**Background**

Paint shops that coat vehicle parts run their own spray booths and repair the machines in them. Their painters stand in solvent vapour all shift. These shops need a six-axis painting robot arm that carries the spray gun and that their own fitters can keep running.

**Goals**

- Carry 15 kg, with its centre of mass up to 120 mm ahead of the mounting face and 50 mm off its axis.
- Reach 2.1 m from the base's turning axis to the mounting face.
- Turn at least 280° at the base, and one full turn each way on each of the three wrist axes.
- Each axis moving alone: 100°/s in the arm, 300°/s in the wrist.
- Bring a point 200 mm ahead of the mounting face back to within ±2 mm.
- Keep a 40 mm bundle of paint and air hoses from touching the work over the last 250 mm before the gun.
- Restart without re-zeroing after six months without power.
- Allow any motor to be changed while the arm stays on its floor bolts.

**Constraints**

- 400 a year.
- The booth is zone 1 for solvent vapour, and the IEC 60079 series applies. Clean air at 4 bar is available. The arm must be ready within 5 minutes of start-up.
- Work at 10 to 40 °C, storage down to -20 °C. The outside is wiped down daily.
- At most 250 kg.
- The floor has a tapped steel plate with four M20 holes on a 440 mm square. The footprint may be 650 by 600 mm.
- The gun's plate has eight M5 screws on an 86 mm circle and a 5 mm pin.
- The controller stands outside the booth and supplies 200 V three-phase and 24 V.
- The maker is a machine builder with a foundry and a machine shop. It cannot grind or lap gear flanks after hardening.

# The design

## What the load asks of each axis

J1 turns the base, J2 and J3 are shoulder and elbow, and J4 to J6 are the wrist. The payload weighs 147 N. Stretched level, its centre lies 2.22 m from J2 and 1.24 m from J3. I estimate 40 kg for the lower arm, 40 kg for the forearm with its motors and 10 kg for the wrist.

- J2: 147 × 2.22 + 392 × 1.23 + 98 × 2.0 + 392 × 0.49 = about 1,200 N m.
- J3: 147 × 1.24 + 392 × 0.25 + 98 × 1.02 = about 380 N m.
- J1 carries no weight, but has about 190 kg m² to swing.

## Four choices that set the layout

| Question | Chosen | Alternative | Why it loses |
|---|---|---|---|
| Motors in vapour | One sealed body held above booth pressure | A flameproof case for each motor | Six heavy cases, each with its own cable glands, and the encoders and boards still need protection |
| Wrist | Three hollow axes, each 70° to the next | Three axes at right angles | To point the gun 140° back, the 40 mm hose bundle takes the whole bend at one pivot instead of two elbows of 70° |
| Wrist motors | Just ahead of the elbow, with shafts to the wrist | In the wrist | Live parts and cables would have to pass axes that turn ±540°, and the weight would hang a metre from J3 |
| J1 to J3 drives | Motor beside a hollow reducer | Motor on the axis | It blocks the bore, and the harness, 53 mm across at J1, must loop outside in the overspray |

The lower arm is 980 mm long, and J5 lies 1,012 mm from the elbow. J1 and J2 cross, so the reach counts from both.

## Torque, axis by axis

Each large motor gives 8.2 N m. A 19-tooth pinion drives a 108-tooth gear, then a 36.75:1 reducer, so the ratio is 209. With a seventh lost, that is 8.2 × 209 × 6/7 = 1,470 N m.

The wrist's nested gears make each motor carry the difference between its own axis's torque and the next one's. For J4 the worst lever is 273 mm × 2 sin 35° = 313 mm.

| Axis | Needed, N m | Motor gives | Rated | Limited by |
|---|---|---|---|---|
| J1 | 190 × 4 rad/s² = 760, plus the rotor's share | 1,468 | 1,176 | reducer |
| J2 | 1,200 | 1,468 | 1,460 | motor |
| J3 | 380 | 574 | 490 | reducer |
| J4 | 147 × 0.313 = 46 | 60 | 59 | motor |
| J5 | 147 × 0.219 = 32 | 44 | 44 | motor |
| J6 | 147 × 0.05 = 7 | 36 | 20 | set rating |

The wrist figures are for the payload; the rest is left for the wrist's own weight and for acceleration. The reducers' main bearings carry the tilting load, about 1,200 N m at J1 at rest, which their supplier must confirm.

Nine M12 screws on a 160 mm circle hold the arm to J2. At 38 kN each and a friction of 0.15 they carry 4.1 kN m, against a peak of 3.4 kN m.

## Keeping vapour out

Air enters at the base and runs by an 8 mm tube to a 4 mm nozzle in the forearm. It flows back through the three joint bores and leaves by a relief valve under the base. I estimate 470 l/min. Three minutes then change the 120 l inside more than ten times, before the motor supplies come on. After that 1.8 kPa is held.

Each main joint has a lip seal on a steel sleeve shrunk onto the aluminium hub. From 20 to -20 °C the 265 mm hub draws away by about 0.12 mm, so the sleeve is 0.2 mm tight.

## A wrist with a clear bore

Three shafts drive three nested hollow gears. The outer turns the first housing, the middle one turns the second through a bevel pair, and the inner one turns the tool flange through a double bevel idler. The hose way is 46 mm, and 45 mm in the two elbows that keep hoses and grease apart.

Hardened flanks stay as the quench leaves them, so the meshes need room: 0.14 mm in a spur mesh and 0.10 mm in a bevel mesh. At J5 that gives 0.14/52.5 + 0.10/47.5 rad = 16 minutes of arc. J4 has 7 and J6 has 32.

## Cables that twist

The lines are clamped on both sides of J1, J2 and J3 and twist in a straight run along each axis. J1 is the worst: 160° over 314 mm is 510°/m, against a cable specified for 540°/m. A bow in the base and free arches in the lower arm give the length that winding takes up. The wrist has no electric lines.

## Materials and processes at 400 a year

| Pieces | Material | Process | What it asks |
|---|---|---|---|
| Base, turret, arms, covers, wrist castings | aluminium A356 | sand cast, milled | walls of 6 to 11 mm; openings that also hold the cores |
| Gears, pinions, J4 and J5 drive shafts | 16MnCr5 | turned, teeth hobbed or milled, hardened | ground seats; backlash for the quench |
| Motor shafts, J6 drive shaft | 42CrMo4 | turned | journals ground |
| Wrist rings, J5 hub, cable tubes, motor shields | C45 | turned | bolt circles drilled afterwards |
| Tool flange | stainless 303 | turned | |
| Motor housings and caps | aluminium 6061 | turned | both housing bores in one chucking |
| Gear cases, motor bracket | aluminium 6061 | milled from plate | two set-ups for a gear case |
| Flat plates | aluminium 5052 | laser cut | |
| Cable stays | S235 | laser cut, bent | bend radius of one thickness |
| J1 stop block; buffers | 42CrMo4; S355 | milled | buffers crush and are renewed |
| Gaskets, cable clamps | FKM | die cut | |
| Hose elbows | PA12 | powder printed | bent thin tubes, 800 a year, no mould |

Reducers, planetary gearboxes, windings, brakes, bearings, seals, couplings and connectors are bought.

## Building it and mending it

The motors are built on the bench. The turret takes two reducers and two motors, goes onto the base and is bolted from below. The lower arm follows, then the forearm with its finished wrist. The harness is drawn through the bores, laid into open clamps and plugged in, and then the covers close.

For service, the J2 motor and then the J1 motor come out under the turret cover, and the J3 motor under the forearm cover. The three wrist motors lift out there on one bracket, once the gun is off, since the wrist then has no brakes and can swing. Cable clamps and stays in the way come off first. The arm must be propped, because each brake sits in its motor. A forgotten prop would drop it on the fitter, so J2 and J3 each need a lock across the joint that holds twice the estimated 1,200 and 380 N m, and without which the motor can't be taken out; where it fixes to the castings is to be worked out.

## Check against the brief

- **Payload 15 kg:** within every rating at rest by the table above, but not yet shown with the wrist's own weight, for which J4 has 59 − 46 = 13 N m left and J5 has 44 − 32 = 12. That weight, and the masses I estimated for J2 and J3, must be worked out from the model; acceleration is to be tested.
- **Reach 2.1 m:** met, 2,106 mm.
- **Turning range:** met, 320° at the base and ±540° in the wrist. How the hoses bear that twist is to be tested.
- **Speed:** drives rated 120°/s in the arm and 360 to 530°/s in the wrist; to be tested. The J6 motor also turns with J4 and J5, so the three cannot all run at full speed together.
- **±2 mm:** the wrist's gear play alone gives about ±1 mm; to be tested with the reducers' play and the arm's flexing.
- **Hoses:** missed. The bore is 45 mm at the narrowest, and they run inside for more than the last 340 mm, but the centre line of the two elbows has a bend radius of only 26 mm. On that line the inside of the bundle would turn on 26 − 20 = 6 mm, where hoses kink, so the elbows need a wider bend. It must be worked out from the hoses' own limit, and may lengthen the wrist and load J4 more. Whether a 40 mm bundle follows it is then to be tested.
- **Six months unpowered:** two cells keep the turn counters alive for an estimated two years; to be tested.
- **Motor change on the floor bolts:** missed until J2 and J3 have their locks. Each motor comes out with the arm on its bolts, but only a prop then holds the arm up.
- **Zone 1, ready in 5 minutes:** 3 minutes of purge; flow and certification to be tested.
- **Work at 10 to 40 °C:** to be tested, since the motors' heat must leave through a closed body.
- **Storage at -20 °C:** met for the main joints' sleeves, 0.2 mm against 0.12. The J4 sleeve is only 0.08 mm tight on a 145 mm aluminium spigot that draws away by about 0.07. Tolerances can use up the 0.01 left, so it needs a tighter fit, which is to be worked out and then tested.
- **Wiping down:** missed; motor and encoder lines run inside, but the pockets round the large covers' sunk screws can catch paint. Most are open at the cover's sloping edge, and some heads stand out of it, so each needs a soft plug that grips the screw's socket, fills the pocket and covers the head. The plugs' shapes are to be worked out, since the slope differs from pocket to pocket, and wiping is then to be tested.
- **250 kg:** estimated at 225 kg; to be weighed.
- **Footprint:** met by the foot, 582 by 504 mm; the supply cable leaves straight out of the side and needs room to bend beyond that. Floor bolts and gun pattern match.

Weak spots, of which I accept only the last:

- The cable at J1 has only 6 % in hand on twist, and its rating must be confirmed before release.
- J2 and J3 have no hard stops, so the controller alone limits them. A fault there could swing the arm into someone or tear the live harness, so both need stops with crush buffers, as J1 has; these must be sized for the stretched arm, its load and the motor's rotor at full speed, with the weight still pushing, and may cost some range.
- The brakes hold 3.5 times the static load at J2, but only 1.5 × 55.9 / 46 = 1.8 times the payload's torque at J4.

The model below doesn't yet have the locks and stops at J2 and J3, the wider hose elbows, the tighter J4 sleeve or the pocket plugs. Its release waits for all of them.

design.py (build123d, millimetres) builds the pieces and their assembly, and ends with product, the parts list, where each made piece names the folder of its shop programs. Its other words: bodies: what moves as one, the first standing still; joins: how the copies of a body hold; joints: a tree, each at 0 in the pose drawn; couples: gears, screws, belts and cables; cables: drawn only; order: each copy with the way it comes from, and how far; show: about six seconds of the product at work; stands: false if it is held, hung or bolted down; mounted: what a wall, door or bench holds; yearly: how many are made in a year; spec: the ratings, loads, sizes and flows of such a product; drives: what moves each axis; tools: tool points with their payload. Part 1 of 5:

FILE: design.py
"""Six-axis painting robot with a pressurised body and a hollow oblique wrist: 15 kg payload, 2.1 m reach."""

import functools
import math
from bisect import bisect
from collections import namedtuple
from itertools import accumulate

from build123d import *


# ---------------------------------------------------------------- axes
SHOULDER_HEIGHT = 700
ARM_LENGTH = 980
FOREARM_LENGTH = 1012  # elbow to the point where J4 and J5 meet
WRIST_ANGLE = 70
WRIST_OFFSET = 100  # along J5, from J4 to J6
FLANGE_REACH = 78  # along J6, from J5 to the tool face
ARM_LEAN = 21
FOREARM_RISE = 16
WAIST_HEIGHT = 320
SEAM_Y = -152  # side face of turret and forearm
SEAM_GAP = 1.5

# ---------------------------------------------------------------- cast skins
# A hoop is a section through a casting: a chord x0, y0 to x1, y1 in its middle plane, the half width across that plane
# (a pair if the sides differ), and how full it is (2 an ellipse, 4 nearly square; a pair for the chord's two ends).
NECK_HOOPS = [(-148, 321.5, 148, 321.5, 148, 2), (-148, 400, 148, 360, 148, 2), (-148, 465, 150, 385, 148, 2), (-148, 500, 160, 402, 150, 2),
              (-147, 528, 176, 420, 157, (2, 2.1)), (-144, 560, 172, 460, 168, (2, 2.2)), (-136, 620, 110, 570, 165, 2)]
TURRET_HOOPS = [(-152, 518, -152, 882, 182, 2), (-100, 510, -128, 887, 184, 2), (-40, 478, -104, 891, (186, 189), (2.15, 2)),
                (40, 436, -72, 894, (187, 196), (2.4, 2)), (130, 410, -36, 894, (185, 202), (2.7, 2.05)), (210, 404, -4, 890, (180, 203), (2.9, 2.1))]
SHOULDER_HOOPS = [(-182, -153.5, 182, -153.5, 182, 2), (-183, -190, 192, -210, 181, 2), (-183, -230, 208, -280, 174, 2), (-180, -270, 192, -324, 160, 2)]
ELBOW_HOOPS = [(847, -153.5, 1113, -153.5, 133, 2), (832, -200, 1113, -166, 129, 2), (808, -252, 1113, -180, 121, 2), (809, -294, 1112, -193, 108, 2)]
ARM_HOOPS = [(-20, -280, -20, -166, 175, 3.5), (55, -297, 55, -158, 171, 4), (130, -308, 130, -157, 156, 4.3), (200, -317, 200, -159, 140, 4.4),
             (300, -319, 300, -163, 121, 4.4), (450, -312, 450, -169, 105, 4.4), (620, -304, 620, -171, 99, 4.4), (780, -293, 780, -168, 103, 4.4),
             (860, -270, 860, -162, 111, 3.8), (960, -228, 960, -159, 116, 3)]
FOREARM_HOOPS = [(-133, -152, 133, -152, 133, 2), (-150, -85, 135, -141, 135, 2), (-142, -10, 143, -130, 138, 2.2), (-70, 40, 157, -121, (143, 138), 2.4),
                 (40, 56, 177, -115, (144, 134), 2.7), (165, 58, 206, -111, (136, 122), 3), (255, 52, 262, -104.5, (120, 108), 3.2), (330, 38, 330, -93, (106, 94), 3.4),
                 (410, 30, 410, -85, (102, 88), 3.5), (600, 30, 600, -84, (103, 90), 3.7), (770, 32, 770, -86, (104, 92), 3.8), (800, 42, 800, -87, (104, 94), 3.8),
                 (820, 82, 820, -88, (104, 100), 3.3), (838, 88, 838, -88, (104, 102), 3.2)]
BELLY_HOOPS = [(140, -100, -110, -100, (90, 110), 2.2), (205, -70, -132, -70, (104, 137), 2.4), (255, -30, -153, -30, (124, 141), (3, 2.4)),
               (283, 20, -158, 20, (148, 139), (3.7, 2.5)), (262, 78, -158, 78, (156, 128), (4.5, 2.3))]
COLLAR_HOOPS = [(-104, -174, 102, -174, 88, 3.2), (-103, -155, 100, -155, 87.6, (3.15, 3)), (-97, -120, 93, -120, 86.9, (2.8, 2.4)), (-89, -85, 88, -85, 86.2, 2.1),
                (-85.6, -59, 85.6, -59, 85.6, 2)]
KNUCKLE_HOOPS = [(-71, -50, 71, -50, 70, 2), (-56, -14, 72, -46, 68, 2), (-34, 23, 74, -44, 67, 2), (-5, 58, 77, -43, 67, 2), (20, 78, 79, -42.6, 67.5, 2),
                 (36, 85, 82, -42, 67.5, 2)]

SKIN_DRAFT = 0.015
BLEND_WIDTH, BLEND_SINK = 36, 1  # how far a blend runs out on each of two skins, and by how much its edges dip under them
BASE_WALL, TURRET_WALL, ARM_WALL, FOREARM_WALL, KNUCKLE_WALL = 11, 10, 9, 7, 6

# ---------------------------------------------------------------- base
FOOT_THICKNESS, FOOT_RELIEF = 30, 5
FOOT_REAR = [(-362, 0), (-362, -130), (-304, -185), (-304, -242), (-294, -252), (-212, -248)]
FOOT_WAIST = (-40, -208)
FOOT_FRONT = [(140, -250), (192, -252), (207, -228), (207, -170), (196, -142), (212, -118), (220, 0)]
FLOOR_BOLT_X, FLOOR_BOLT_PITCH, FOOT_PAD = -47, 440, 110
FLOOR_WASHER_D, FLOOR_WASHER_THICKNESS = 56, 11
FLOOR_BOLT_GRIP, FLOOR_BOLT_DEPTH = FOOT_THICKNESS - 1 + FLOOR_WASHER_THICKNESS, 30  # above the floor, and in a tapped steel plate under it
BELL = [(208.5, 15), (198, 100), (179, 182), (154, 255), (148, WAIST_HEIGHT)]  # radius, height
BOX_REAR, BOX_WIDTH, BOX_HEIGHT, BOX_CORNER, BOX_EDGE, BOX_DRAFT = -350, 304, 278, 50, 32, 4
ENTRY_X, BLANK_X, PLATE_Z, PAD_Y = -18, -46, 135, 196
PAD_SIZE, PLATE_SIZE = (304, 186, 26), (296, 176, 22)  # width, height, corner
PAD_BLEND, FOOT_BLEND = 14, 10
WINDOW_SIZE, WINDOW_FRAME = (236, 118, 25), 18
PLATE_THICKNESS = 5
PLATE_SCREWS = [(130, 67), (0, 76), (-130, 67), (-139, 0), (-130, -67), (0, -76), (130, -67), (139, 0)]
CONNECTOR_AT, CONNECTOR_HOLE, CONNECTOR_CIRCLE = (-88, 25), 40, 54
INLET_AT, INLET_D, INLET_HEIGHT, INLET_CIRCLE = (74, 27), 62, 12, 40
EARTH_SEAT, EARTH_SEAT_D = (-224, -141, 160), 22
INNER_EARTH = (52, 140)  # radius and angle of an earth stud behind the hubs of J1 and J2
LEDGE_EARTH, STUD_SEAT = 120, (21, 1.5)  # angle of an earth stud behind the reducer's ledge in turret and forearm; diameter and depth of its spot face
PLATE_EARTH = (-66, -46)  # an earth screw from behind the entry plate
EARTH_LUGS = {6: (0.8, 0.7), 4: (0.8, 0.5)}  # by screw: thickness of ring terminal and serrated washer
LIFTING_HOLES, LIFTING_SEAT = [(x, side * y) for x, y in ((183, 172), (-220, 214)) for side in (1, -1)], 32
BASE_MARK = (24, 90, 3)  # width, height, how far it stands out
MARK_NOTCH = (6, 2)  # width and depth; a key in the notches of both marks sets the zero of J1
WAIST_STEP = (266, 3)
STOP_Z, STOP_HEIGHT, STOP_LUG, STOP_ANGLE = 338.5, 27, 4.5, 161  # J1's stop in the neck; the half angle of the base's lug, and where a buffer meets it
STOP_RADII, STOP_POST, STOP_FOOT = (124, 134), 10, (52, 9, 4.2)  # of the buffers; the width of the post between them; length, thickness and corner of its foot
STOP_PAD, STOP_PITCH, STOP_WALL, STOP_POCKET = (64, 30, 5), 32, 8, 32.5  # the pocket for the foot ends so high over the waist
STOP_PIN, STOP_PIN_PITCH, CRUSH_HOLE, CRUSH_ANGLES = (3, 16), 16, 7.5, (4.5, 8.4, 12.3)
PURGE_SOCKET_AT = (-343, 0, 120)
FLOOR_OPENING, FLOOR_PLATE_D, FLOOR_PLATE_CIRCLE, FLOOR_RECESS, FLOOR_RIM = 200, 240, 222, 13, 30
RELIEF_AT, SWITCH_AT = (-180, 40), (-175, -45)  # through the floor, which stands clear of the ground there
RELIEF_SIZE = (31, 45, 15)  # diameter, height and bore of the relief valve
JUNCTION_BOARD, JUNCTION_HOLES, STANDOFF = (136, 104), (124, 92), 12
JUNCTION_SOCKETS = {**{f"J{axis} encoder": (20 * k - 50, 32) for k, axis in enumerate((6, 4, 1, 5, 3, 2))}, "Trunk": (-15, -32)}

# ---------------------------------------------------------------- turret
NECK_R = 148
GREASE_PORTS = [(414, 10, 1), (488, 16, 1.5)]  # outlet and inlet of J1: height, thread, pitch
PORT_FACE_D = 34
INLET_BOSS, GREASE_WAY = (26, 24), 6  # behind the inlet; the drilling to the outlet
OUTLET_Z, OUTLET_BOSS_D, J2_OUTLET, J3_OUTLET = 14, 20, 184, 145  # grease outlets at the back of shoulder and elbow
OUTLET_PAD = (18, 26, 14)  # a flat for the drill on the elbow's slanted skin: diameters of face and root, and height
HATCH_X, HATCH_Z, HATCH_SIZE, HATCH_SCREWS, HATCH_THICKNESS = 198, 653, (96, 74, 10), (74, 52), 6
HATCH_HOLE = 40
LUG_X, LUG_YS, LUG_Z, LUG_SIZE, LUG_HOLE_PITCH = 196, (36, 106), 502, (26, 68, 8), 40
TOP_LUG = (126, -47, 843)  # middle of its top face; it takes a guide for the paint hoses, and the robot is not lifted by it
TOP_LUG_WIDTH = 28
ZERO_MARK = (16, 20, 2.5)  # width, height, how far it stands out

# ---------------------------------------------------------------- covers
Cover = namedtuple("Cover", "hoop middle rise dome screws first inset pocket")
LOW_DOME = ((1, 0), (0.98, 0.17), (0.92, 0.38), (0.78, 0.6), (0.55, 0.82), (0.3, 0.95), (0.03, 1))  # share of the outline, share of the rise
DEEP_DOME = ((1, 0), (0.98, 0.2), (0.92, 0.46), (0.79, 0.72), (0.57, 0.9), (0.3, 0.98), (0.03, 1))
SHOULDER_COVER = Cover(SHOULDER_HOOPS[-1], Plane.XY, 30, LOW_DOME, 7, 0, 15, 24)
ELBOW_COVER = Cover(ELBOW_HOOPS[-1], Plane.XY, 52, LOW_DOME, 5, 0.5, 14, 18)
TURRET_COVER = Cover(TURRET_HOOPS[-1], Plane.YZ, 110, DEEP_DOME, 8, 0.5, 13, 28)
FOREARM_COVER = Cover(BELLY_HOOPS[-1], Plane.XY, 96, DEEP_DOME, 8, 0.5, 11, 25)
COVER_WALL, COVER_RIM, COVER_SEAT = 6, 9, 5
LIP_MARGIN, LIP_THICKNESS = 9, 16  # flange under a cover
GASKET, GASKET_GAP = 1.5, 1.25

# ---------------------------------------------------------------- forearm
COLLAR_REAR, COLLAR_FRONT = -174, -59  # along J4
FOREARM_FRONT = FOREARM_LENGTH + COLLAR_REAR
FRONT_WALL = 18
HOSE_BORE, HOSE_ANGLE, HOSE_WALL, HOSE_LENGTH = 46, 28, 7, 150  # tunnel from the far side into the wrist
CORE_HOLES, CORE_PLUG = [(-42, -44), (42, -44)], (38, 9, 1.2)  # in the front wall; diameter, depth and wall of their plugs
FOREARM_BOSSES = [(138, -48, 148), (138, 6, -146), (0, 6, -143)]
FOREARM_BOSS_D = 28
SHELF_X, SHELF_Y, SHELF_ZS = 224, BELLY_HOOPS[-1][1], (-26, 56)  # under the cover's front end, milled with its seat
BRACKET_REAR, BRACKET_FRONT, BRACKET_TOP, BRACKET_SLOT = 196, 240, 90, (221, 44)  # the slot that takes the shelf: its floor and width
BRACKET_BOSS = 91  # round the J6 gearbox; all else under the shelf is cut back to the slot's floor
BRACKET_ROW, BRACKET_SCREWS, BRACKET_DOWELS = 231, (-16, 13, 42), (-2, 28)  # x, and the places along z
BRACKET_OUTLINE = [(BRACKET_TOP, 49), (9, 109), (-8, 113.5), (-40, 113.5), (-52, 110), (-89, 30), (-89, -30), (-30, -98), (27, -98), (BRACKET_TOP, -25)]  # y, z
NOZZLE_AT, NOZZLE_BORE, AIR_BORE = (3, 0), 4, 6  # y, z

# ---------------------------------------------------------------- wrist: stations are measured from where two axes meet
COLLAR_SCREWS = [(a * x, b * y) for x, y in ((64, 70), (87, 49)) for a in (1, -1) for b in (1, -1)]
COLLAR_DOWELS, DOWEL_D = [(-88, 22), (88, -22)], 5
COLLAR_FLANGE, COLLAR_POCKET, COLLAR_RIDGE_D = 15, 13, 40
COLLAR_BORE, PINION_ROOM, NOSE_LUG, LUG_BORE = 150, 33, (20, 16), 112  # machined wherever a gear or bearing runs or passes close
COLLAR_PORTS = [(160, -102, 92), (40, -162, 105)]  # grease inlet and outlet of the gear room: angle, station, radius of the plug's face
INLET_SEAT = (14, 6)  # diameter and depth of the spot face on which the inlet's drill starts
RING_4, RING_5, RING_6 = (171, COLLAR_FRONT, -52), (138, 62, 69), (115, 55, 63)  # diameter, from, to
RING_4_CIRCLE, RING_5_CIRCLE, RING_6_CIRCLE = 163, 128, 102
KNUCKLE_FLANGE_D, KNUCKLE_FLANGE_END = 147, -45
KNUCKLE_CORE, HAND_CORES = 106, (80, 76)  # bores as cast
KNUCKLE_PLUGS = [(14, -68, -2), (8, -69.5, -35)]
HAND_PLUG, PLUG_BOSS_D = (0, 57.5, 30), 22
HAND_OUTLET = (0, 30)  # round and along J6
HAND_FLANGE = (126, 69.5, 80)  # along J5
HAND_NECK_D, HAND_BALL_D, HAND_BALL_AT, HAND_BARREL_D, HAND_CREASE, HAND_CREASE_AT = 94, 98, (4, 0, 3), 112, 30, -10
HAND_CIRCLE, HAND_SCREWS = 107, (-72, -36, 0, 36, 72)
HAND_INNER_SCREWS, HAND_PINS, HAND_PIN, HAND_SCREW_SEAT = (-150, 150), (-115, 115), (4, 10), 78
FLANGE_D, FLANGE_RECESS, TOOL_CIRCLE = 100, (72, 69), 86
Bearing = namedtuple("Bearing", "name bore outer width grams")
BEARING_140 = Bearing("slim crossed roller bearing 140 x 156 x 8", 140, 156, 8, 205)
BEARING_100 = Bearing("slim crossed roller bearing 100 x 116 x 8", 100, 116, 8, 150)
BEARING_70 = Bearing("slim crossed roller bearing 70 x 86 x 8", 70, 86, 8, 108)
BEARING_50 = Bearing("ball bearing 6810, 50 x 65 x 7", 50, 65, 7, 52)
NEEDLE_BEARING = Bearing("needle bearing HK0810", 8, 12, 10, 3)
BEARING_6004, BEARING_6003 = Bearing("BEARING 6004", 20, 42, 12, 0), Bearing("BEARING 6003", 17, 35, 10, 0)
BEARING_6202, BEARING_6900 = Bearing("BEARING 6202", 15, 35, 11, 0), Bearing("BEARING 6900", 10, 22, 6, 0)
DEEP_GROOVE = (BEARING_6004, BEARING_6003, BEARING_6202, BEARING_6900)
WRIST_SEAL = (2.5, 3.6)  # section and width of a PTFE lip seal
SEAL_RIM, SEAL_ROOM = (0.5, 1), 4  # no flange covers the J4 seal, so it snaps behind a rim: height and width of that rim, and width of the groove
LINER_D, LINER_WALL, LINER_BEND, LINER_COLLAR, LINER_SEAT = 48, 1.5, 26, (22, 25), 29
LINER_BORE = LINER_D + 2 * WRIST_SEAL[0]
J4_SLEEVE, J6_SLEEVE = (150, -57.5, 6), (80, 56.5, 7)  # track, from, length
SPIGOT = 2.5  # by which a housing centres in its bearing
KNUCKLE_FACE, HUB_FACE, FLANGE_FACE = COLLAR_FRONT - SPIGOT, RING_5[1] - SPIGOT, RING_6[1] - SPIGOT
RING_RELIEF = 0.2  # a ring clears its housing, and a spigot its gear, so that their screws squeeze the bearing
KNUCKLE_START, HUB_START = KNUCKLE_FACE + RING_RELIEF, HUB_FACE + RING_RELIEF
HUB_D, HUB_END = 115, 71
INNER_BEARING_AT, IDLER_BEARING_AT = -78, HUB_FACE - BEARING_70.width
# The backlash is each gear's share: 0.14 in a spur mesh, which bears 0.19 of radial error, and 0.10 in a bevel mesh, which is shimmed at its tightest place.
# It leaves room for the quench, since the flanks are only tumbled after it, neither ground nor lapped
SPUR_MODULE, BACKLASH, PRESSURE_ANGLE = 1.5, 0.07, 20
BEVEL_MODULE, BEVEL_ADDENDUM, BEVEL_DEDENDUM, BEVEL_BACKLASH = 2.5, 0.8, 1.05, 0.05
SHIM = (2.5, 0.3)  # width and usual thickness; shims of 0.1 to 0.5 set each bevel mesh and take up a bearing's end play
SNAP_RING = (1.2, 1.3, 2)  # depth and width of its groove, and the land beyond
PITCH_CONE = 90 - WRIST_ANGLE / 2
Bevel = namedtuple("Bevel", "teeth face")
LARGE_BEVEL, SMALL_BEVEL, BEVEL_BORE = Bevel(38, 9), Bevel(26, 7), 74
Train = namedtuple("Train", "axis teeth angle start end nose ahead")  # a hollow gear, where its pinion stands round it, stations of teeth and nose bearing, how far its motor stands forward
TRAIN_4, TRAIN_5, TRAIN_6 = Train("J4", 95, 195, -93.5, -82, -80.5, 0), Train("J5", 70, 0, -154, -142, -139.5, 0), Train("J6", 58, 270, -169, -157, None, 38)
WRIST_PINION_TEETH, WRIST_PINION_WIDTH, WRIST_PINION_BORE = 17, 13, 12
WRIST_PINION_PRESS = 0.015  # light, for the thin rim over the keyway
SHAFT_D, SHAFT_END_D = 16, 14
BEARING_SPAN, SPACER_D, SHAFT_BOSS_D = 32, 19, 52  # the J6 shaft has no room for a nose bearing: it runs in two bearings so far apart, in a boss behind the front wall
COUPLING_D, COUPLING_LENGTH, COUPLING_HUB, SPIDER, COUPLING_KEY = 30, 45, 16, 10, (5, 14)
HUB_SLIT, HUB_SCREW_AT = 1, (-10, 3.5)  # of a coupling's clamping hub; the seat of its screws' heads
GEARBOX_D, GEARBOX_LENGTH, GEARBOX_PILOT, GEARBOX_FLANGE, GEARBOX_SHAFT, GEARBOX_RATIO = 60, 55, 40, 8, 20, 10

# ---------------------------------------------------------------- servo motors
Winding = namedtuple("Winding", "d stack overhang gap bore rim torque stator_grams rotor_grams")
Brake = namedtuple("Brake", "torque d length circle screw screw_length bore hub hub_length disc key grams")
Motor = namedtuple("Motor", "name winding brake body square circle screw pilot nose nose_length key front rear seal tie_circle tie_screw tie_length socket_at lead lead_at")
LARGE_MOTOR = Motor("Large", Winding(115, 50, 6.5, 87, 72, 2.8, 8.2, 1470, 683), Brake(20, 103, 42.8, 90, 5, 50, 14, 30, 20, 7, (5, 14), 1500),
                    131, 132, 150, 8, 56, 14, 29.5, (5, 14), BEARING_6004, BEARING_6003, 35, 123, 4, 20, 26, 6, 47)
MEDIUM_MOTOR = Motor("Medium", Winding(85, 46, 5.5, 63, 51, 2.3, 4.6, 780, 410), Brake(9, 87, 36.3, 72, 4, 45, 14, 25, 18, 7, (5, 14), 900),
                     105, 106, 120, 6, 44, 14, 29.5, (5, 14), BEARING_6003, BEARING_6003, 30, 99, 3, 20, 34, 6, 38)
SMALL_MOTOR = Motor("Small", Winding(70, 18, 5, 51, 40, 2, 1.25, 273, 112), Brake(1.5, 56, 29, 48, 3, 35, 8, 14, 10, 5, (2, 8), 330),
                    82, 0, 71, 4, 40, 8, 20, (2, 8), BEARING_6900, BEARING_6900, 0, 76, 3, 16, 21, 3, 26)
MOTOR_PILOT_LENGTH, MOTOR_FLANGE, SHIELD_SPIGOT, CAP_PILOT, CAP_END, CAP_WALL = 4, 10, 3, 2, 4.5, 2
ENCODER_BOARD, ENCODER_HOLES, BOARD_THICKNESS, BOARD_CORNER, ENCODER_SPACER, MAGNET = (40, 26), 32, 1.6, 6, 6, (8, 2.5)
HOLDER_D, HOLDER_FLOOR, HOLDER_STEM = 11, 5, (4, 6)  # brass between the magnet and the steel shaft
WAVE_ROOM, WAVE_STRIP = 1.5, (2.5, 0.3)  # for the wave washer behind the floating bearing; its width and thickness
WAVE_FREE = {BEARING_6003: 3, BEARING_6900: 2.1}  # its free height
Plug = namedtuple("Plug", "name nose thread pitch d axis shoulder reach grams")  # an angled socket and its straight plug: height of their axis; where the plug begins and ends along it
SIGNAL_PLUG, SMALL_PLUG, LARGE_PLUG = Plug("M8", 8, 8, 1, 12, 12, 8, 42, 20), Plug("M12", 12, 12, 1, 16, 16, 11, 56, 44), Plug("M17", 17, 16, 1.5, 22, 22, 18, 72, 110)
PLUG_THREAD, SOCKET_COLLAR = 8, 3
SWIVELS, WRIST_SWIVELS = {"J1": (30, 30), "J2": (90, 0), "J3": (25, -30)}, (180, 180)  # how the power and the encoder socket are turned on a motor's cap
VENT_D, EARTH_ANGLE, EARTH_FLAT = 6.5, 300, (0.5, 13)  # IEC 60079-2 wants vents of 6.3 or more; depth and length of the flat under a motor's earth terminal

# ---------------------------------------------------------------- main drives: z runs from the reducer's output face toward the motor
Drive = namedtuple("Drive", "name rated ratio grams flange case length ledge circle screw screw_length output output_circle output_screw "
                            "tube sleeve gear_circle teeth cavity track motor lid inlet stay")
LARGE_DRIVE = Drive("Large", 1176, 36.75, 19500, 250, 199, 72, 42, 233, 10, 35, 172, 140, 12, 60, 100, 84, 108, 168, 240, LARGE_MOTOR, 199, 135, (97, 270))
MEDIUM_DRIVE = Drive("Medium", 490, 32.54, 14600, 222, 182, 68, 39, 208, 8, 30, 150, 120, 10, 45, 86, 70, 85, 140, 200, MEDIUM_MOTOR, 182, 225, None)
HEAVY_DRIVE = LARGE_DRIVE._replace(name="Heavy", rated=1470, grams=24500, flange=280, case=224, circle=260, output=196, output_circle=160, track=270)
J1_FACE, SIDE_FACE = 365, -142  # where the output faces lie
CASE_FRONT, FLANGE_FRONT, OUTPUT_RECESS, OUTPUT_WALL = 8, 22, 5, 20
LEDGE_THICKNESS = {HEAVY_DRIVE: 20, LARGE_DRIVE: 20, MEDIUM_DRIVE: 15}
JOINT_SEAL = (15, -9, 6)  # section, from, to
WEAR_SLEEVE, SHRINK = (2.5, -11.5, 16), 0.08  # wall, from, length; how tight a sleeve or a PTFE seal sits in the wrist
HUB_SHRINK = 0.2  # of a sleeve on a large aluminium hub, which draws away from it in the cold
DRIVE_DOWEL = (8, 20)
DIAMOND_LAND, DIAMOND_WIDTH = 2, 6  # the relieved head of the pin that clocks a reducer's case, which leaves the centring to the pilot
TUBE_LAND, TUBE_CORD, TUBE_GLAND = 25, 2, 2.4  # of a cable tube in the reducer: the end of its pilot, its O-ring's cord and room
TUBE_FLANGE, TUBE_RIM, TUBE_CIRCLE, TUBE_SCREW_SEAT = 6, 22, 13, 3.4  # its flange: thickness; by how much rim and screw circle are wider than the tube; depth of the counterbores
GEAR_CASE_HEIGHT, GEAR_CASE_LID, GEAR_CASE_FLOOR, PINION_POCKET = 43, 13, 4, 40
CENTRE_GEAR_AT, CENTRE_GEAR_WIDTH = 14, 14
MAIN_PINION_TEETH, MAIN_PINION_WIDTH, MAIN_PINION_AT = 19, 16, -30
COMB_SIZE, COMB_THICKNESS, COMB_CIRCLE, BUNDLE_D, POST = (96, 56, 25), 6, 78, 34, 200
MOUTH = 32  # of a comb and of a stay, by which they go over the laid harness
CLAMP, CLAMP_GAP, CLAMP_SLIT = 4, 3.4, 0.3  # the rubber disc under a comb, free and squeezed, and its knife cuts
STAY_THICKNESS, STAY_HEIGHT, STAY_WINDOW = 4, 34, (58, 40)  # a bracket for a cable clamp; the bundle passes so high over its foot
STAY_ASIDE, STAY_FOOT, STAY_SCREWS = 52, (36, 89), (62, 81)
AXIS_STAY_HEIGHT, AXIS_STAY_WIDTH, AXIS_STAY_TOE = 147, 40, 87  # a tall bracket that holds a clamp on the axis of J2 or J3; how far from that axis its foot ends
AXIS_STAY_SCREWS, AXIS_CLAMP_TURN = [(77, 10), (77, -10)], 90  # the rubber disc of J2 has its outline turned against its holes
ARM_PAD_Y, ARM_PAD_WIDTH, ARM_STAYS_X = -184, 22, (202, 806)
SHOULDER_WEB = [(100, -1), (130, 8), (185, 8), (230, -1)]  # radius, and by how much the wall round the J2 hub is thickened

# ---------------------------------------------------------------- fits and fasteners
PLAY, PRESS, GLUE_GAP, LEAD_IN = 0.04, 0.02, 0.06, 0.5
PILOT_PLAY, SEAT_PLAY = 0.15, 0.1  # by which a milled bore is over the reducer that it centres, and over a bearing that is clamped in it
MESH_PLAY = 0.02  # of the two pilots, in H7 bores, that set a main drive's input mesh: its centres lie within 0.06
WASHERS = {12: (13, 24, 2.5), 10: (10.5, 20, 2), 6: (6.4, 12, 1.6)}  # ISO 7089
Thread = namedtuple("Thread", "pitch clearance head counterbore socket")
THREADS = {3: Thread(0.5, 3.4, 5.5, 6, 2.5), 4: Thread(0.7, 4.5, 7, 8, 3), 5: Thread(0.8, 5.5, 8.5, 10, 4), 6: Thread(1, 6.6, 10, 11, 5),
           8: Thread(1.25, 9, 13, 15, 6), 10: Thread(1.5, 11, 16, 18, 8), 12: Thread(1.75, 13.5, 18, 20, 10), 20: Thread(2.5, 22, 30, 33, 17)}
KEY_DEPTHS = {2: (1.2, 1), 4: (2.5, 1.8), 5: (3, 2.3)}  # DIN 6885: in the shaft, in the hub
DRILL_POINT = 140

# ---------------------------------------------------------------- harness: diameter, and radius and angle in the bundle
LINES = {"J1 power": (9, 22, 338), "J1 encoder": (5, 22, 22), "J2 power": (9, 22, 158), "J2 encoder": (5, 22, 202),
         "Turret earth": (4, 21, 232), "Arm earth": (4, 7.2, 157.5), "Forearm earth": (4, 7.2, 247.5),
         "J3 power": (8, 12.5, 90), "J3 encoder": (5, 12.5, 135), "J4 power": (6, 12.5, 180), "J4 encoder": (5, 12.5, 225),
         "J5 power": (6, 12.5, 0), "J5 encoder": (5, 12.5, 45), "J6 power": (6, 12.5, 315), "J6 encoder": (5, 12.5, 270), "Purge air": (8, 0, 0)}
CONNECTOR_POLES = ["J6 power", "J3 power", "J4 power", "J1 power", "Earth", "Trunk", "J5 power", "J2 power"]
ARCH_BEND, SHOULDER_TWIST_END, ELBOW_TWIST_END = 50, -255, -224  # in the lower arm the trunk leaves the axes of J2 and J3 at these y, by a bend of this radius
WAIST_BOW = (70, 30)  # radius and angle of the four bends by which the trunk bows aside under J1
LOOP_START, LOOP_BEND = 50, 40  # radii of the fixed loop in the turret: its first bend, and the others
AXIS_GRIPS = {"J2": (-8, CLAMP / 2), "J3": (-CLAMP / 2, 8)}  # how far before and after the middle of its disc a clamp on an axis holds the lines
# Where a line has left the trunk: places and headings in the frame of its link
WAYS = {"J1 power": [((26, -8, 632), (5, -5, 7)), ((55, -6, 654), (7, 6, 3))], "J1 encoder": [((15, 26, 637), (-4, 7, 7))],
        "J2 power": [((-48, 40, 641), (-7, 6, -2)), ((-83, 70, 600), (-3, 4, -8)), ((-95, 112, 565), (-1, 10, -1))],
        "J2 encoder": [((-25, 36, 657), (-1, 9, 4)), ((-35, 102, 683), (-1, 8, 5)), ((-34, 131, 709), (-1, 6, 8))],
        "Turret earth": [((20, -5, 679), (6, 1, 9)), ((60, -13, 763), (3, -3, 9)), ((72, -47, 803), (1, -9, 4))],
        "Arm earth": [((15, -272, 28), (3, 0, 10)), ((30, -242, 53), (2, 11, 0))],
        "J3 power": [((13, 157, -8), (9, 2, -3)), ((52, 154, -42), (2, -2, -9)), ((31, 140, -74), (-9, -3, -2))],
        "J3 encoder": [((0, 158, 38), (1, 0, 10)), ((-1, 154, 53), (-2, -5, 8)), ((-18, 133, 65), (-8, -6, -1))],
        "J4 power": [((15, 156, 30), (6, 3, 7)), ((64, 119, 87), (3, -9, 4))], "J4 encoder": [((31, 159, 25), (8, 2, 6)), ((81, 105, 59), (1, -10, 1))],
        "J5 power": [((16, 152, -22), (8, 3, -5)), ((66, 117, -44), (4, -9, -1))], "J5 encoder": [((-2, 148, -15), (5, 7, -5)), ((64, 116, -73), (4, -8, -4))],
        "J6 power": [((26, 149, -5), (9, 3, 2)), ((101, 95, 15), (4, -9, 1))], "J6 encoder": [((28, 144, 0), (11, 2, 0)), ((99, 92, -11), (4, -9, -1))],
        "Forearm earth": [((31, 158, 17), (8, 2, 5)), ((73, 117, 56), (2, -10, 4)), ((66, -10, 82), (-1, -10, 1))],
        "Purge air": [((33, 159, 0), (8, 1, 0)), ((107, 92, 0), (3, -9, 0)), ((134, 27, 0), (6, -8, 0))]}

# ---------------------------------------------------------------- frames of the links, as the robot stands
ARM = Pos(0, 0, SHOULDER_HEIGHT) * Rot(0, -90 - ARM_LEAN, 0)
FOREARM = Pos((ARM * Pos(ARM_LENGTH, 0, 0)).position) * Rot(0, -FOREARM_RISE, 0)
J4_IN_FOREARM = Pos(FOREARM_LENGTH, 0, 0) * Rot(0, 90, 0)
J5_IN_J4 = Rot(0, WRIST_ANGLE, 0)
J6_IN_J5 = Pos(0, 0, WRIST_OFFSET) * Rot(0, -WRIST_ANGLE, 0)
J4 = FOREARM * J4_IN_FOREARM
J5 = J4 * J5_IN_J4
J6 = J5 * J6_IN_J5
SIDE_DRIVE = Plane((0, SIDE_FACE, 0), x_dir=(-1, 0, 0), z_dir=(0, 1, 0)).location
J1 = Pos(0, 0, J1_FACE) * Rot(0, 0, 90)
J2 = Pos(0, 0, SHOULDER_HEIGHT) * SIDE_DRIVE
J3 = FOREARM * SIDE_DRIVE
J3_IN_ARM = Pos(ARM_LENGTH, 0, 0) * SIDE_DRIVE
ENTRY_PAD = Plane((ENTRY_X, -PAD_Y, PLATE_Z), x_dir=(1, 0, 0), z_dir=(0, -1, 0)).location
BLANK_PAD = Plane((BLANK_X, PAD_Y, PLATE_Z), x_dir=(-1, 0, 0), z_dir=(0, 1, 0)).location
HATCH_PAD = Plane.YZ.location * Pos(0, HATCH_Z, HATCH_X)
NOZZLE = FOREARM * Pos(BRACKET_REAR, *NOZZLE_AT) * Rot(0, -90, 0)
OVER = Rot(180, 0, 0)
CONNECTOR = ENTRY_PAD * Pos(*CONNECTOR_AT, GASKET_GAP + PLATE_THICKNESS)
VALVE = ENTRY_PAD * Pos(*INLET_AT, GASKET_GAP) * OVER
JUNCTION = BLANK_PAD * Pos(0, 0, GASKET_GAP + PLATE_THICKNESS - STANDOFF) * Rot(0, 180, 0)
RELIEF_VALVE, PRESSURE_SWITCH = (Pos(*at, FOOT_RELIEF + BASE_WALL) for at in (RELIEF_AT, SWITCH_AT))
OUTER_EARTH = Pos(EARTH_SEAT) * Rot(90, 0, 0)
BASE_STUD, ARM_STUD = (at * Rot(0, 0, INNER_EARTH[1]) * Pos(INNER_EARTH[0], 0, -OUTPUT_WALL) * OVER for at in (J1, ARM * SIDE_DRIVE))
TURRET_STUD, FOREARM_STUD = (at * Rot(0, 0, LEDGE_EARTH) * Pos(drive.circle / 2, 0, drive.ledge + LEDGE_THICKNESS[drive] - STUD_SEAT[1])
                             for at, drive in ((J2, HEAVY_DRIVE), (SIDE_DRIVE, MEDIUM_DRIVE)))
PLATE_STUD = ENTRY_PAD * Pos(*PLATE_EARTH, GASKET_GAP) * Rot(0, 180, 0)
PURGE_SOCKET = Pos(PURGE_SOCKET_AT) * Rot(0, BOX_DRAFT - 90, 0)
STOP_SEAT = Plane((-STOP_RADII[1] - STOP_FOOT[1] - STOP_WALL, 0, STOP_Z), x_dir=(0, 1, 0), z_dir=(-1, 0, 0)).location
BASE_CLAMP = Pos(0, 0, J1_FACE - OUTPUT_WALL - POST - COMB_THICKNESS) * OVER
ARM_STAYS = [Plane((x, ARM_PAD_Y - STAY_HEIGHT, 0), x_dir=(0, 0, side), z_dir=(side, 0, 0)).location for x, side in zip(ARM_STAYS_X, (1, -1))]


# ---------------------------------------------------------------- lofted skins
def pair(value):
    return value if isinstance(value, tuple) else (value, value)


def half_oval(length, half, n0, n1, count):
    """Evenly spaced points (along, across) from one end of a chord over one side to its other end."""
    turns = [(math.cos(k * math.pi / 600), math.sin(k * math.pi / 600) * (k < 600)) for k in range(601)]
    draft = [SKIN_DRAFT * min(max(3 * (n - 3.2), 0), 1) for n in (n0, n1)]  # only a full hoop has flanks that need it
    fine = [((length / 2 - draft[c > 0] * abs(half) * s) * c / (r := (abs(c) ** (n := n1 if c > 0 else n0) + s**n) ** (1 / n)), half * s / r) for c, s in turns]
    run = [0, *accumulate(map(math.dist, fine, fine[1:]))]
    spots = [(bisect(run, s := run[-1] * k / count) - 1, s) for k in range(1, count)]
    return [fine[0], *(tuple(a + (b - a) * (s - run[i]) / (run[i + 1] - run[i]) for a, b in zip(fine[i], fine[i + 1])) for i, s in spots), fine[-1]]


def even(hoops):
    """Hoops at even steps, on curves that pass through the given ones and never overshoot them."""
    flat = [(*h[:4], *pair(h[4]), *pair(h[5])) for h in hoops]
    steps = [max(math.dist(a[:2], b[:2]), math.dist(a[2:4], b[2:4]), abs(a[4] - b[4])) ** 0.7 for a, b in zip(flat, flat[1:])]
    rates = [[(v - u) / h for u, v in zip(a, b)] for a, b, h in zip(flat, flat[1:], steps)]
    slopes = [rates[0], *([2 * p * q / (p + q) if p * q > 0 else 0 for p, q in zip(a, b)] for a, b in zip(rates, rates[1:])), rates[-1]]
    out, count = [], 3 * len(hoops)
    for i in range(count):
        s, k = i * sum(steps) / (count - 1), 0
        while k < len(steps) - 1 and s > steps[k]:
            s, k = s - steps[k], k + 1
        t, h = s / steps[k], steps[k]
        out.append([(1 + 2 * t) * (1 - t) ** 2 * a + t * (1 - t) ** 2 * h * p + t * t * (3 - 2 * t) * b + t * t * (t - 1) * h * q
                    for a, b, p, q in zip(flat[k], flat[k + 1], slopes[k], slopes[k + 1])])
    return out


def skin_points(hoops, wall, side):
    """Rows of points on one side of a skin, or a wall's thickness under it."""
    rows = []
    for x0, y0, x1, y1, above, below, n0, n1 in even(hoops):
        mid, chord = Vector(x0 + x1, y0 + y1) / 2, Vector(x1 - x0, y1 - y0)
        rows.append([mid + chord.normalized() * u + Vector(0, 0, side * v) for u, v in half_oval(chord.length, above if side > 0 else below, n0, n1, 28)])
    if not wall:
        return rows
    inner = []
    for i, row in enumerate(rows):
        inner.append([])
        square = (row[0] - row[-1]).cross(Vector(0, 0, 1)).normalized()
        for j, point in enumerate(row):
            across = row[j + 1] - row[j - 1] if 0 < j < len(row) - 1 else Vector(0, 0, 1)
            normal = across.cross(rows[min(i + 1, len(rows) - 1)][j] - rows[max(i - 1, 0)][j]).normalized()
            normal *= math.copysign(wall, normal.dot((row[0] + row[-1]) / 2 - point))
            inner[-1].append(point + normal - square * (normal.dot(square) if i in (0, len(rows) - 1) else 0))
    return inner


def skin(hoops, at=Plane.XY, wall=0):
    """A smooth solid through the hoops, whose middle plane is at; with a wall, the room inside it."""
    rows = [above[::-1] + below[1:] for above, below in zip(skin_points(hoops, wall, 1), skin_points(hoops, wall, -1))]
    mantle = Face.make_surface_from_array_of_points(rows, tol=0.05, min_deg=3, max_deg=3)
    ends = [Face(Wire([min(mantle.edges(), key=lambda e: (e @ 0.5 - row[28]).length)])) for row in (rows[0], rows[-1])]
    return Solid(Shell([mantle, *ends])).fix().moved(at.location)


def blend(one, other, plan):
    """A cove lofted round the crease in which two skins meet, which is a ring when seen on the plane plan. It narrows where a skin ends."""
    faces = [solid.faces().sort_by(SortBy.AREA) for solid in (one, other)]
    crease = [edge for edge in faces[0][-1].intersect(faces[1][-1]).edges() if edge.length > 2 * BLEND_WIDTH]
    count, sections = 48 // len(crease), []
    ring = [round(edge @ ((k + 0.5) / count), 2) for edge in crease for k in range(count)]
    middle = sum(ring, Vector()) / len(ring)
    for spot in sorted(ring, key=lambda p: plan.x_dir.get_signed_angle(p - middle - plan.z_dir * plan.z_dir.dot(p - middle), plan.z_dir)):
        normals, runs = [mantle.normal_at(spot) for *_, mantle in faces], []
        out = (normals[0] + normals[1]).normalized()
        for (*ends, mantle), normal in zip(faces, normals):
            room = min(abs(end.normal_at().dot(spot - end.position_at(0, 0))) for end in ends)
            away = (out - normal * out.dot(normal)).normalized() * BLEND_WIDTH * math.tanh(0.8 * room / BLEND_WIDTH)
            runs.append([mantle.closest_points(spot + away * share)[0] for share in (1, 0.25)])
        (first, near), (last, far) = runs
        cove = [first - normals[0] * BLEND_SINK, near + far - spot, last - normals[1] * BLEND_SINK]
        root = spot - out * (2 * BLEND_SINK + 0.4 * min((first - spot).length, (last - spot).length))
        sections.append(Wire([Edge.make_spline(cove, parameters=[0, 0.5, 1]), Edge.make_line(cove[-1], root), Edge.make_line(root, cove[0])]))
    return Solid.make_loft([*sections, sections[0]])


# ---------------------------------------------------------------- holes: a place's z points out of the metal
Holes = namedtuple("Holes", "name kind places d depth thread pitch tapped", defaults=(0, 0, 0))


def polar(radius, angle):
    return radius * math.cos(math.radians(angle)), radius * math.sin(math.radians(angle))


def spots(points, z, down=False, at=Location()):
    return [at * Pos(x, y, z) * (OVER if down else Location()) for x, y in points]


def bolt_circle(d, count, z, down=False, first=0, at=Location()):
    angles = count if isinstance(count, tuple) else [first + 360 * k / count for k in range(count)]
    return spots([polar(d / 2, angle) for angle in angles], z, down, at)


def corners(width, height):
    return [(a * width / 2, b * height / 2) for a, b in ((1, 1), (-1, 1), (-1, -1), (1, -1))]


def clearance(name, places, size, depth):
    return Holes(name, "through", places, THREADS[size].clearance, depth)


def counterbored(name, places, size, depth, sunk):
    return [clearance(name, places, size, depth), Holes(name, "flat", places, THREADS[size].counterbore, sunk)]


def tapped(name, places, size, depth, through=False, pitch=None):
    pitch = pitch or THREADS[size].pitch
    return Holes(name, "through" if through else "blind", places, round(size - pitch + 0.01, 1), depth if through else depth + 2 * pitch, size, pitch, depth)


def drill(holes):
    """The holes as solids to take away."""
    cutters = []
    for h in holes:
        point = h.d / 2 / math.tan(math.radians(DRILL_POINT / 2)) if h.kind in ("blind", "reamed") else 0
        past = 0.5 * (h.kind == "through")
        mouth = (h.thread or h.d) / 2
        wall = [(mouth, -h.tapped), (h.d / 2, -h.tapped), (h.d / 2, -h.depth)] if h.thread and not past else [(mouth, -h.depth - past)]
        cutter = turned([(0, 0.5), (mouth, 0.5), *wall, (0, -h.depth - past - point)])
        cutters += [cutter.moved(place) for place in h.places]
    return cutters


# ---------------------------------------------------------------- turned shapes
Profile = namedtuple("Profile", "outside bore")  # each a run of (radius, z) with z rising


def steps(z, *lengths):
    """A run of (radius, z) from z on: each length is (diameter, end), or ((diameter, diameter), end) for a cone."""
    run = []
    for d, end in lengths:
        run += [point for point in ((pair(d)[0] / 2, z), (pair(d)[1] / 2, end)) if not run or math.dist(point, run[-1]) > 1e-6]
        z = end
    return run

def profile(outside, bore=None):
    """The section of a turned piece, with a lead-in on every square outer corner that has room for one."""
    bore = bore or [(0, outside[0][1]), (0, outside[-1][1])]

    def broken(run, other, way):
        whole, out = [other[0], *run, other[-1]], []
        for a, b, c in zip(whole, whole[1:], whole[2:]):
            before, after = math.dist(a, b), math.dist(b, c)
            turn = ((b[0] - a[0]) * (c[1] - b[1]) - (b[1] - a[1]) * (c[0] - b[0])) / before / after
            size = LEAD_IN if min(before, after) >= 2.5 else 0.3
            if turn * way > 0.99 and b[0] > 0 and min(before, after) >= 0.9:
                out += [tuple(v + (w - v) * size / length for v, w in zip(b, p)) for p, length in ((a, before), (c, after))]
            else:
                out.append(b)
        return out

    return Profile(broken(outside, bore, 1), broken(bore, outside, -1))


def section(shape):
    """The half section of a profile or of a closed run of (radius, z), to revolve about Z."""
    points = [*shape.outside, *shape.bore[::-1]] if isinstance(shape, Profile) else shape
    return Face(Wire.make_polygon([(r, 0, z) for r, z in points]))


def turned(points):
    return Solid.revolve(section(points), 360, Axis.Z)


def stepped(z, *lengths):
    run = steps(z, *lengths)
    return turned([(0, z), *run, (0, run[-1][1])])


def rod(d, start, end):
    return stepped(start, (d, end))


def sleeve(bore, outer, start, end):
    return turned([(bore / 2, start), (outer / 2, start), (outer / 2, end), (bore / 2, end)])


def bored(run):
    """What boring out a run of (radius, z) takes away."""
    return turned([(0, run[0][1]), *run, (0, run[-1][1])])


def seat(z, *lengths):
    """A stepped bore that opens toward -z, with a lead-in at its mouth and under each wide ledge."""
    run = []
    for d, end in lengths:
        led_in = not run or run[-1][0] - d / 2 >= 6
        run += [*([(d / 2 + LEAD_IN, z), (d / 2, z + LEAD_IN)] if led_in else [(d / 2, z)]), (d / 2, end)]
        z = end
    return run


KeySeat = namedtuple("KeySeat", "width length d z")  # on the +x side of a shaft of diameter d


def key_place(key):
    return Plane((key.d / 2 - KEY_DEPTHS[key.width][0], 0, key.z), x_dir=(0, 0, 1), z_dir=(1, 0, 0)).location


def key_seats(keys):
    return [make_key(key.width, key.length).moved(key_place(key)) for key in keys]


def keyway(width, bore, start, end):
    return Solid.make_box(bore / 2 + KEY_DEPTHS[width][1], width, end - start, Plane((0, -width / 2, start)))


# ---------------------------------------------------------------- gear teeth: a tooth stands on +x
def tip_diameter(teeth):
    return SPUR_MODULE * (teeth + 2)


def gap_flank(module, teeth, backlash, low, high):
    """Three points (radius, angle from the gap's middle) on an involute flank, from low to high modules off the pitch circle."""
    pitch, pressure = module * teeth / 2, math.radians(PRESSURE_ANGLE)
    base = pitch * math.cos(pressure)
    flank = []
    for r in (max(pitch + low * module, base), pitch + 0.1 * module, pitch + high * module):
        roll = math.acos(min(base / r, 1))
        flank.append((r, (math.pi * module / 2 + backlash) / 2 / pitch + math.tan(roll) - roll - math.tan(pressure) + pressure))
    return flank


def gap_outline(flank, root, point):
    """The outline of one tooth gap; point(radius, angle) lays it in space."""
    sides = [[point(r, way * angle) for r, angle in flank] for way in (1, -1)]
    floor = [sides[0][0], *(point(root, way * flank[0][1]) for way in (1, -1) if flank[0][0] - root > 0.01), sides[1][0]]
    lines = [Edge.make_line(a, b) for a, b in [*zip(floor, floor[1:]), (sides[0][-1], sides[1][-1])]]
    return Wire([*(Edge.make_three_point_arc(*side) for side in sides), *lines])


def spur_gaps(teeth, start, end):
    flank = gap_flank(SPUR_MODULE, teeth, BACKLASH, -1.25, 1.2)
    outline = gap_outline(flank, SPUR_MODULE * (teeth / 2 - 1.25), lambda r, a: (r * math.cos(a), r * math.sin(a), start))
    gap = Solid.extrude(Face(outline), (0, 0, end - start))
    return [gap.rotate(Axis.Z, 360 * (k + 0.5) / teeth) for k in range(teeth)]


def bevel_point(bevel, height):
    """Radius and distance from the apex of a point on the back cone, so many modules over the pitch cone."""
    cone, r = math.radians(PITCH_CONE), BEVEL_MODULE * bevel.teeth / 2
    return r + height * BEVEL_MODULE * math.cos(cone), r / math.tan(cone) - height * BEVEL_MODULE * math.sin(cone)


def bevel_tip(bevel):
    """Diameter and distance from the apex of the tip cone's small end, then of its large end."""
    r, z = bevel_point(bevel, BEVEL_ADDENDUM)
    share = 1 - bevel.face / math.hypot(r, z)
    return [round(v, 1) for v in (2 * r * share, z * share, 2 * r, z)]


def bevel_gap_outline(bevel):
    """One gap on the back cone: the involute of the equivalent spur gear."""
    teeth = bevel.teeth / math.cos(math.radians(PITCH_CONE))

    def point(radius, angle):
        r, z = bevel_point(bevel, radius * math.cos(angle) / BEVEL_MODULE - teeth / 2)
        return r, radius * math.sin(angle), z

    flank = gap_flank(BEVEL_MODULE, teeth, BEVEL_BACKLASH, -BEVEL_DEDENDUM, BEVEL_ADDENDUM + 0.2)
    return gap_outline(flank, flank[0][0], point)


def bevel_gaps(bevel, at=Location()):
    """The gaps of a straight bevel gear whose apex is at the origin of at, and whose body lies toward its +z."""
    outline = bevel_gap_outline(bevel)
    gap = Solid.make_loft([outline.transform_geometry(Matrix([[f, 0, 0, 0], [0, f, 0, 0], [0, 0, f, 0]])) for f in (0.68, 1.12)], ruled=True)
    return [gap.moved(at * Rot(0, 0, 360 * (k + 0.5) / bevel.teeth)) for k in range(bevel.teeth)]


def half_pitch(bevel):
    return Rot(0, 0, 180 / bevel.teeth)


def pinion_at(train):
    return polar(SPUR_MODULE * (train.teeth + WRIST_PINION_TEETH) / 2, train.angle)


def motor_offset(drive):
    return SPUR_MODULE * (drive.teeth + MAIN_PINION_TEETH) / 2


# ---------------------------------------------------------------- covers and their seats
def cover_seat(cover):
    """The joint face on the casting: x along the chord, z outward."""
    x0, y0, x1, y1 = cover.hoop[:4]
    return cover.middle.location * Plane(((x0 + x1) / 2, (y0 + y1) / 2, 0), x_dir=(x1 - x0, y1 - y0, 0), z_dir=(y1 - y0, x0 - x1, 0)).location


def cover_outline(cover, inset, count=28):
    """Evenly spaced points round the cover, so far inside its edge."""
    length, (above, below) = math.dist(cover.hoop[:2], cover.hoop[2:4]), pair(cover.hoop[4])
    sides = [half_oval(length, half, *pair(cover.hoop[5]), count) for half in (above, -below)]
    edge = [Vector(p) for p in sides[0][:-1] + sides[1][:0:-1]]
    ways = [(edge[(k + 1) % len(edge)] - edge[k - 1]).normalized() for k in range(len(edge))]
    return [(p.X - way.Y * inset, p.Y + way.X * inset) for p, way in zip(edge, ways)]


def cover_slab(cover, inset, start, end):
    outline = Edge.make_spline([Vector(x, y, start) for x, y in cover_outline(cover, inset)], periodic=True)
    return Solid.extrude(Face(Wire([outline])), (0, 0, end - start))


def cover_screws(cover):
    return [(round(x, 1), round(y, 1)) for x, y in cover_outline(cover, cover.inset, 5 * cover.screws)[round(10 * cover.first)::10]]


def cover_taps(cover):
    return tapped("cover screws", spots(cover_screws(cover), 0, at=cover_seat(cover)), 6, 11.5)


def cover_lip(cover):
    """The flange that stays under a cover, and the opening through it."""
    return [cover_slab(cover, *sizes).moved(cover_seat(cover)) for sizes in ((-15, -LIP_THICKNESS, 5), (cover.inset + LIP_MARGIN, -LIP_THICKNESS - 1, 1))]


def dome(cover, inset, rise):
    half_length, halves = math.dist(cover.hoop[:2], cover.hoop[2:4]) / 2 - inset, pair(cover.hoop[4])[::-1]
    return skin([(-half_length * f, rise * g, half_length * f, rise * g, tuple((h - inset) * f for h in halves), cover.hoop[5]) for f, g in cover.dome], Plane.XZ)


def cover_room(cover):
    with BuildPart() as room:
        add(dome(cover, COVER_RIM, cover.rise - COVER_WALL).moved(Pos(0, 0, -0.2)))
        boss = stepped(-1, ((cover.pocket + 8, cover.pocket + 8 + cover.rise / 15), cover.rise))
        add([boss.moved(Pos(x, y)) for x, y in cover_screws(cover)], mode=Mode.SUBTRACT)
    return room.part


def cover_holes(cover):
    return [clearance("cover screws", spots(cover_screws(cover), COVER_SEAT), 6, COVER_SEAT)]


def make_cover(cover):
    with BuildPart() as part:
        add(dome(cover, 0, cover.rise))
        add(cover_room(cover), mode=Mode.SUBTRACT)
        add([rod(cover.pocket, COVER_SEAT, cover.rise).moved(Pos(x, y)) for x, y in cover_screws(cover)], mode=Mode.SUBTRACT)
        add(drill(cover_holes(cover)), mode=Mode.SUBTRACT)
    return part.part


def make_cover_gasket(cover):
    with BuildPart() as part:
        add(cover_slab(cover, 0.3, 0, GASKET))
        add(cover_slab(cover, cover.inset + LIP_MARGIN - 1, 0, GASKET), mode=Mode.SUBTRACT)
        with Locations(*cover_screws(cover)):
            Hole(THREADS[6].clearance / 2)
    return part.part


# ---------------------------------------------------------------- what a casting offers a main drive
def case_seat(drive, mouth):
    """The bore for joint seal, reducer flange and reducer case, from the casting's face at mouth."""
    return seat(mouth, (drive.track + 2 * JOINT_SEAL[0], JOINT_SEAL[2]), (drive.flange + 2, drive.ledge), (drive.case + PILOT_PLAY, drive.ledge + LEDGE_THICKNESS[drive] + 0.5))


def case_cup(drive, wall, bevel=0):
    """The metal round that bore."""
    mouth, back, end = drive.track + 2 * (JOINT_SEAL[0] + wall), drive.flange + 2 * wall, drive.ledge + LEDGE_THICKNESS[drive]
    edge = [((back, back - 2 * bevel), end)] if bevel else []
    return stepped(-60, (mouth, 8), ((mouth, back), end - bevel), *edge)


def case_holes(drive, at):
    return [tapped("reducer screws", bolt_circle(drive.circle, 12, drive.ledge, True, 15, at), drive.screw, LEDGE_THICKNESS[drive], through=True), dowel_hole(at * case_dowel(drive))]


def case_dowel(drive):
    return Pos(0, drive.circle / 2, drive.ledge) * OVER


def output_dowel(drive):
    return Pos(polar(drive.output_circle / 2, 20))


def dowel_hole(place):
    return Holes("dowel", "reamed", [place], DRIVE_DOWEL[0] - PRESS, DRIVE_DOWEL[1] / 2 + 1)


def outlet_place(radius):
    """The mouth of a drilling into the grease room between reducer and joint seal."""
    return Pos(radius, 0, OUTLET_Z) * Rot(0, 90, 0)


def outlet_boss(drive, radius):
    return Solid.make_box(radius - drive.flange / 2, OUTLET_BOSS_D, 2 * OUTLET_Z, Plane((drive.flange / 2, -OUTLET_BOSS_D / 2, -3)))


def outlet_hole(drive, at, radius):
    return Holes("grease outlet", "blind", [at * outlet_place(radius)], 9, radius - drive.flange / 2 + 2, 10, 1, 16)


def stay_place(drive):
    """The middle of the cable clamp over a gear case."""
    reach, angle = drive.stay
    return Plane((*polar(reach, angle), drive.length + GEAR_CASE_HEIGHT + STAY_HEIGHT), x_dir=(*polar(1, angle + 90), 0), z_dir=(*polar(1, angle), 0)).location


def stay_screws(at, height=0):
    return [at * Pos(-STAY_ASIDE, height - STAY_HEIGHT, -z) * Rot(-90, 0, 0) for z in STAY_SCREWS]


def stay_taps(at):
    return tapped("cable stay screws", stay_screws(at), 6, 9.5)


def axis_stay_place(drive):
    """The face for the cable clamp on a drive's axis."""
    return Pos(0, 0, drive.length + GEAR_CASE_HEIGHT + AXIS_STAY_HEIGHT) * Rot(0, 0, 90)


def axis_stay_screws(at, height=0):
    return spots(AXIS_STAY_SCREWS, height - AXIS_STAY_HEIGHT, at=at)


def output_seat(drive):
    """The recess for the reducer's output flange and the way for the harness, as a run with z rising."""
    return [(r, -z) for r, z in seat(-OUTPUT_RECESS, (drive.output + PILOT_PLAY, 0), (drive.tube, OUTPUT_WALL + 1))][::-1]


def washer_seat(drive):
    return drive.output_circle + WASHERS[drive.output_screw][1] + 4


def output_cuts(drive):
    """The recess, and the spot face behind it for the screws' washers."""
    return [bored(output_seat(drive)), rod(washer_seat(drive), -OUTPUT_WALL - 4, -OUTPUT_WALL)]


def sleeve_seat(drive):
    return drive.track - 2 * WEAR_SLEEVE[0]


def output_hub(drive):
    d = sleeve_seat(drive)
    return stepped(WEAR_SLEEVE[1] - 1, (d, OUTPUT_RECESS - 1), ((d, d - 2), OUTPUT_RECESS))


def output_holes(drive, at):
    return [clearance("output screws", bolt_circle(drive.output_circle, 9, 0, at=at), drive.output_screw, OUTPUT_WALL), dowel_hole(at * output_dowel(drive))]


def earth_tap(at):
    return tapped("earth screw", spots([polar(*INNER_EARTH)], 0, at=at), 6, OUTPUT_WALL, through=True)


def stud_holes(at):
    d, depth = STUD_SEAT
    return [Holes("earth seat", "flat", [at * Pos(0, 3.5, depth + 1)], d, depth + 1), tapped("earth screw", [at], 6, 9)]


# ---------------------------------------------------------------- base
BASE_NOTCH, TURRET_NOTCH = Pos(NECK_R - 1, 0, WAIST_HEIGHT), Rot(0, 0, -90) * Pos(NECK_R - 1, 0, WAIST_HEIGHT + SEAM_GAP) * OVER


def mark_notch(at):
    """It runs out along x."""
    width, depth = MARK_NOTCH
    return make_key(width, 3 * width).moved(at * Pos(width, 0, -depth))


def floor_bolts():
    return [(FLOOR_BOLT_X + x, y) for x, y in corners(FLOOR_BOLT_PITCH, FLOOR_BOLT_PITCH)]


def base_shell(wall):
    """Bell and rear box, or the room a wall's thickness inside them."""
    bell, floor = [(r - wall, z) for r, z in BELL], BELL[0][1]
    with BuildPart() as shell:
        with BuildSketch(Plane.XY.offset(floor)):
            with Locations((BOX_REAR + wall, 0)):
                RectangleRounded(-BOX_REAR + 20, BOX_WIDTH - 2 * wall, BOX_CORNER - wall, align=(Align.MIN, Align.CENTER))
        extrude(amount=BOX_HEIGHT - wall - floor, taper=BOX_DRAFT)
        fillet(shell.edges().group_by(Axis.Z)[-1], BOX_EDGE - wall)
        with BuildSketch(Plane.XZ):
            with BuildLine():
                Spline(*bell, tangents=[(-0.1, 1), (-0.02, 1)])
                Polyline(bell[-1], (0, WAIST_HEIGHT), (0, floor), bell[0])
            make_face()
        revolve()
        fillet([e for e in shell.edges(Select.NEW) if e.center().Z > floor + 1], 16 + wall)
    return shell.part


def pad_outline(grown):
    """The face of a side pad; its sides lean in for the pattern's draft."""
    with BuildSketch() as outline:
        half, top = PAD_SIZE[0] / 2 + grown, PAD_SIZE[1] / 2 + grown
        Polygon((-half - 5, -PLATE_Z), (half + 5, -PLATE_Z), (half - 1, top), (1 - half, top), align=None)
        fillet(outline.vertices().group_by(Axis.Y)[-1], PAD_SIZE[2] + grown)
    return outline.face()


def foot_outline(inset):
    with BuildSketch() as outline:
        with BuildLine():
            Polyline(*FOOT_REAR)
            ThreePointArc(FOOT_REAR[-1], FOOT_WAIST, FOOT_FRONT[0])
            Polyline(*FOOT_FRONT)
            mirror(about=Plane.XZ)
        make_face()
        if inset:
            offset(amount=-inset, kind=Kind.INTERSECTION)
    return outline.face()
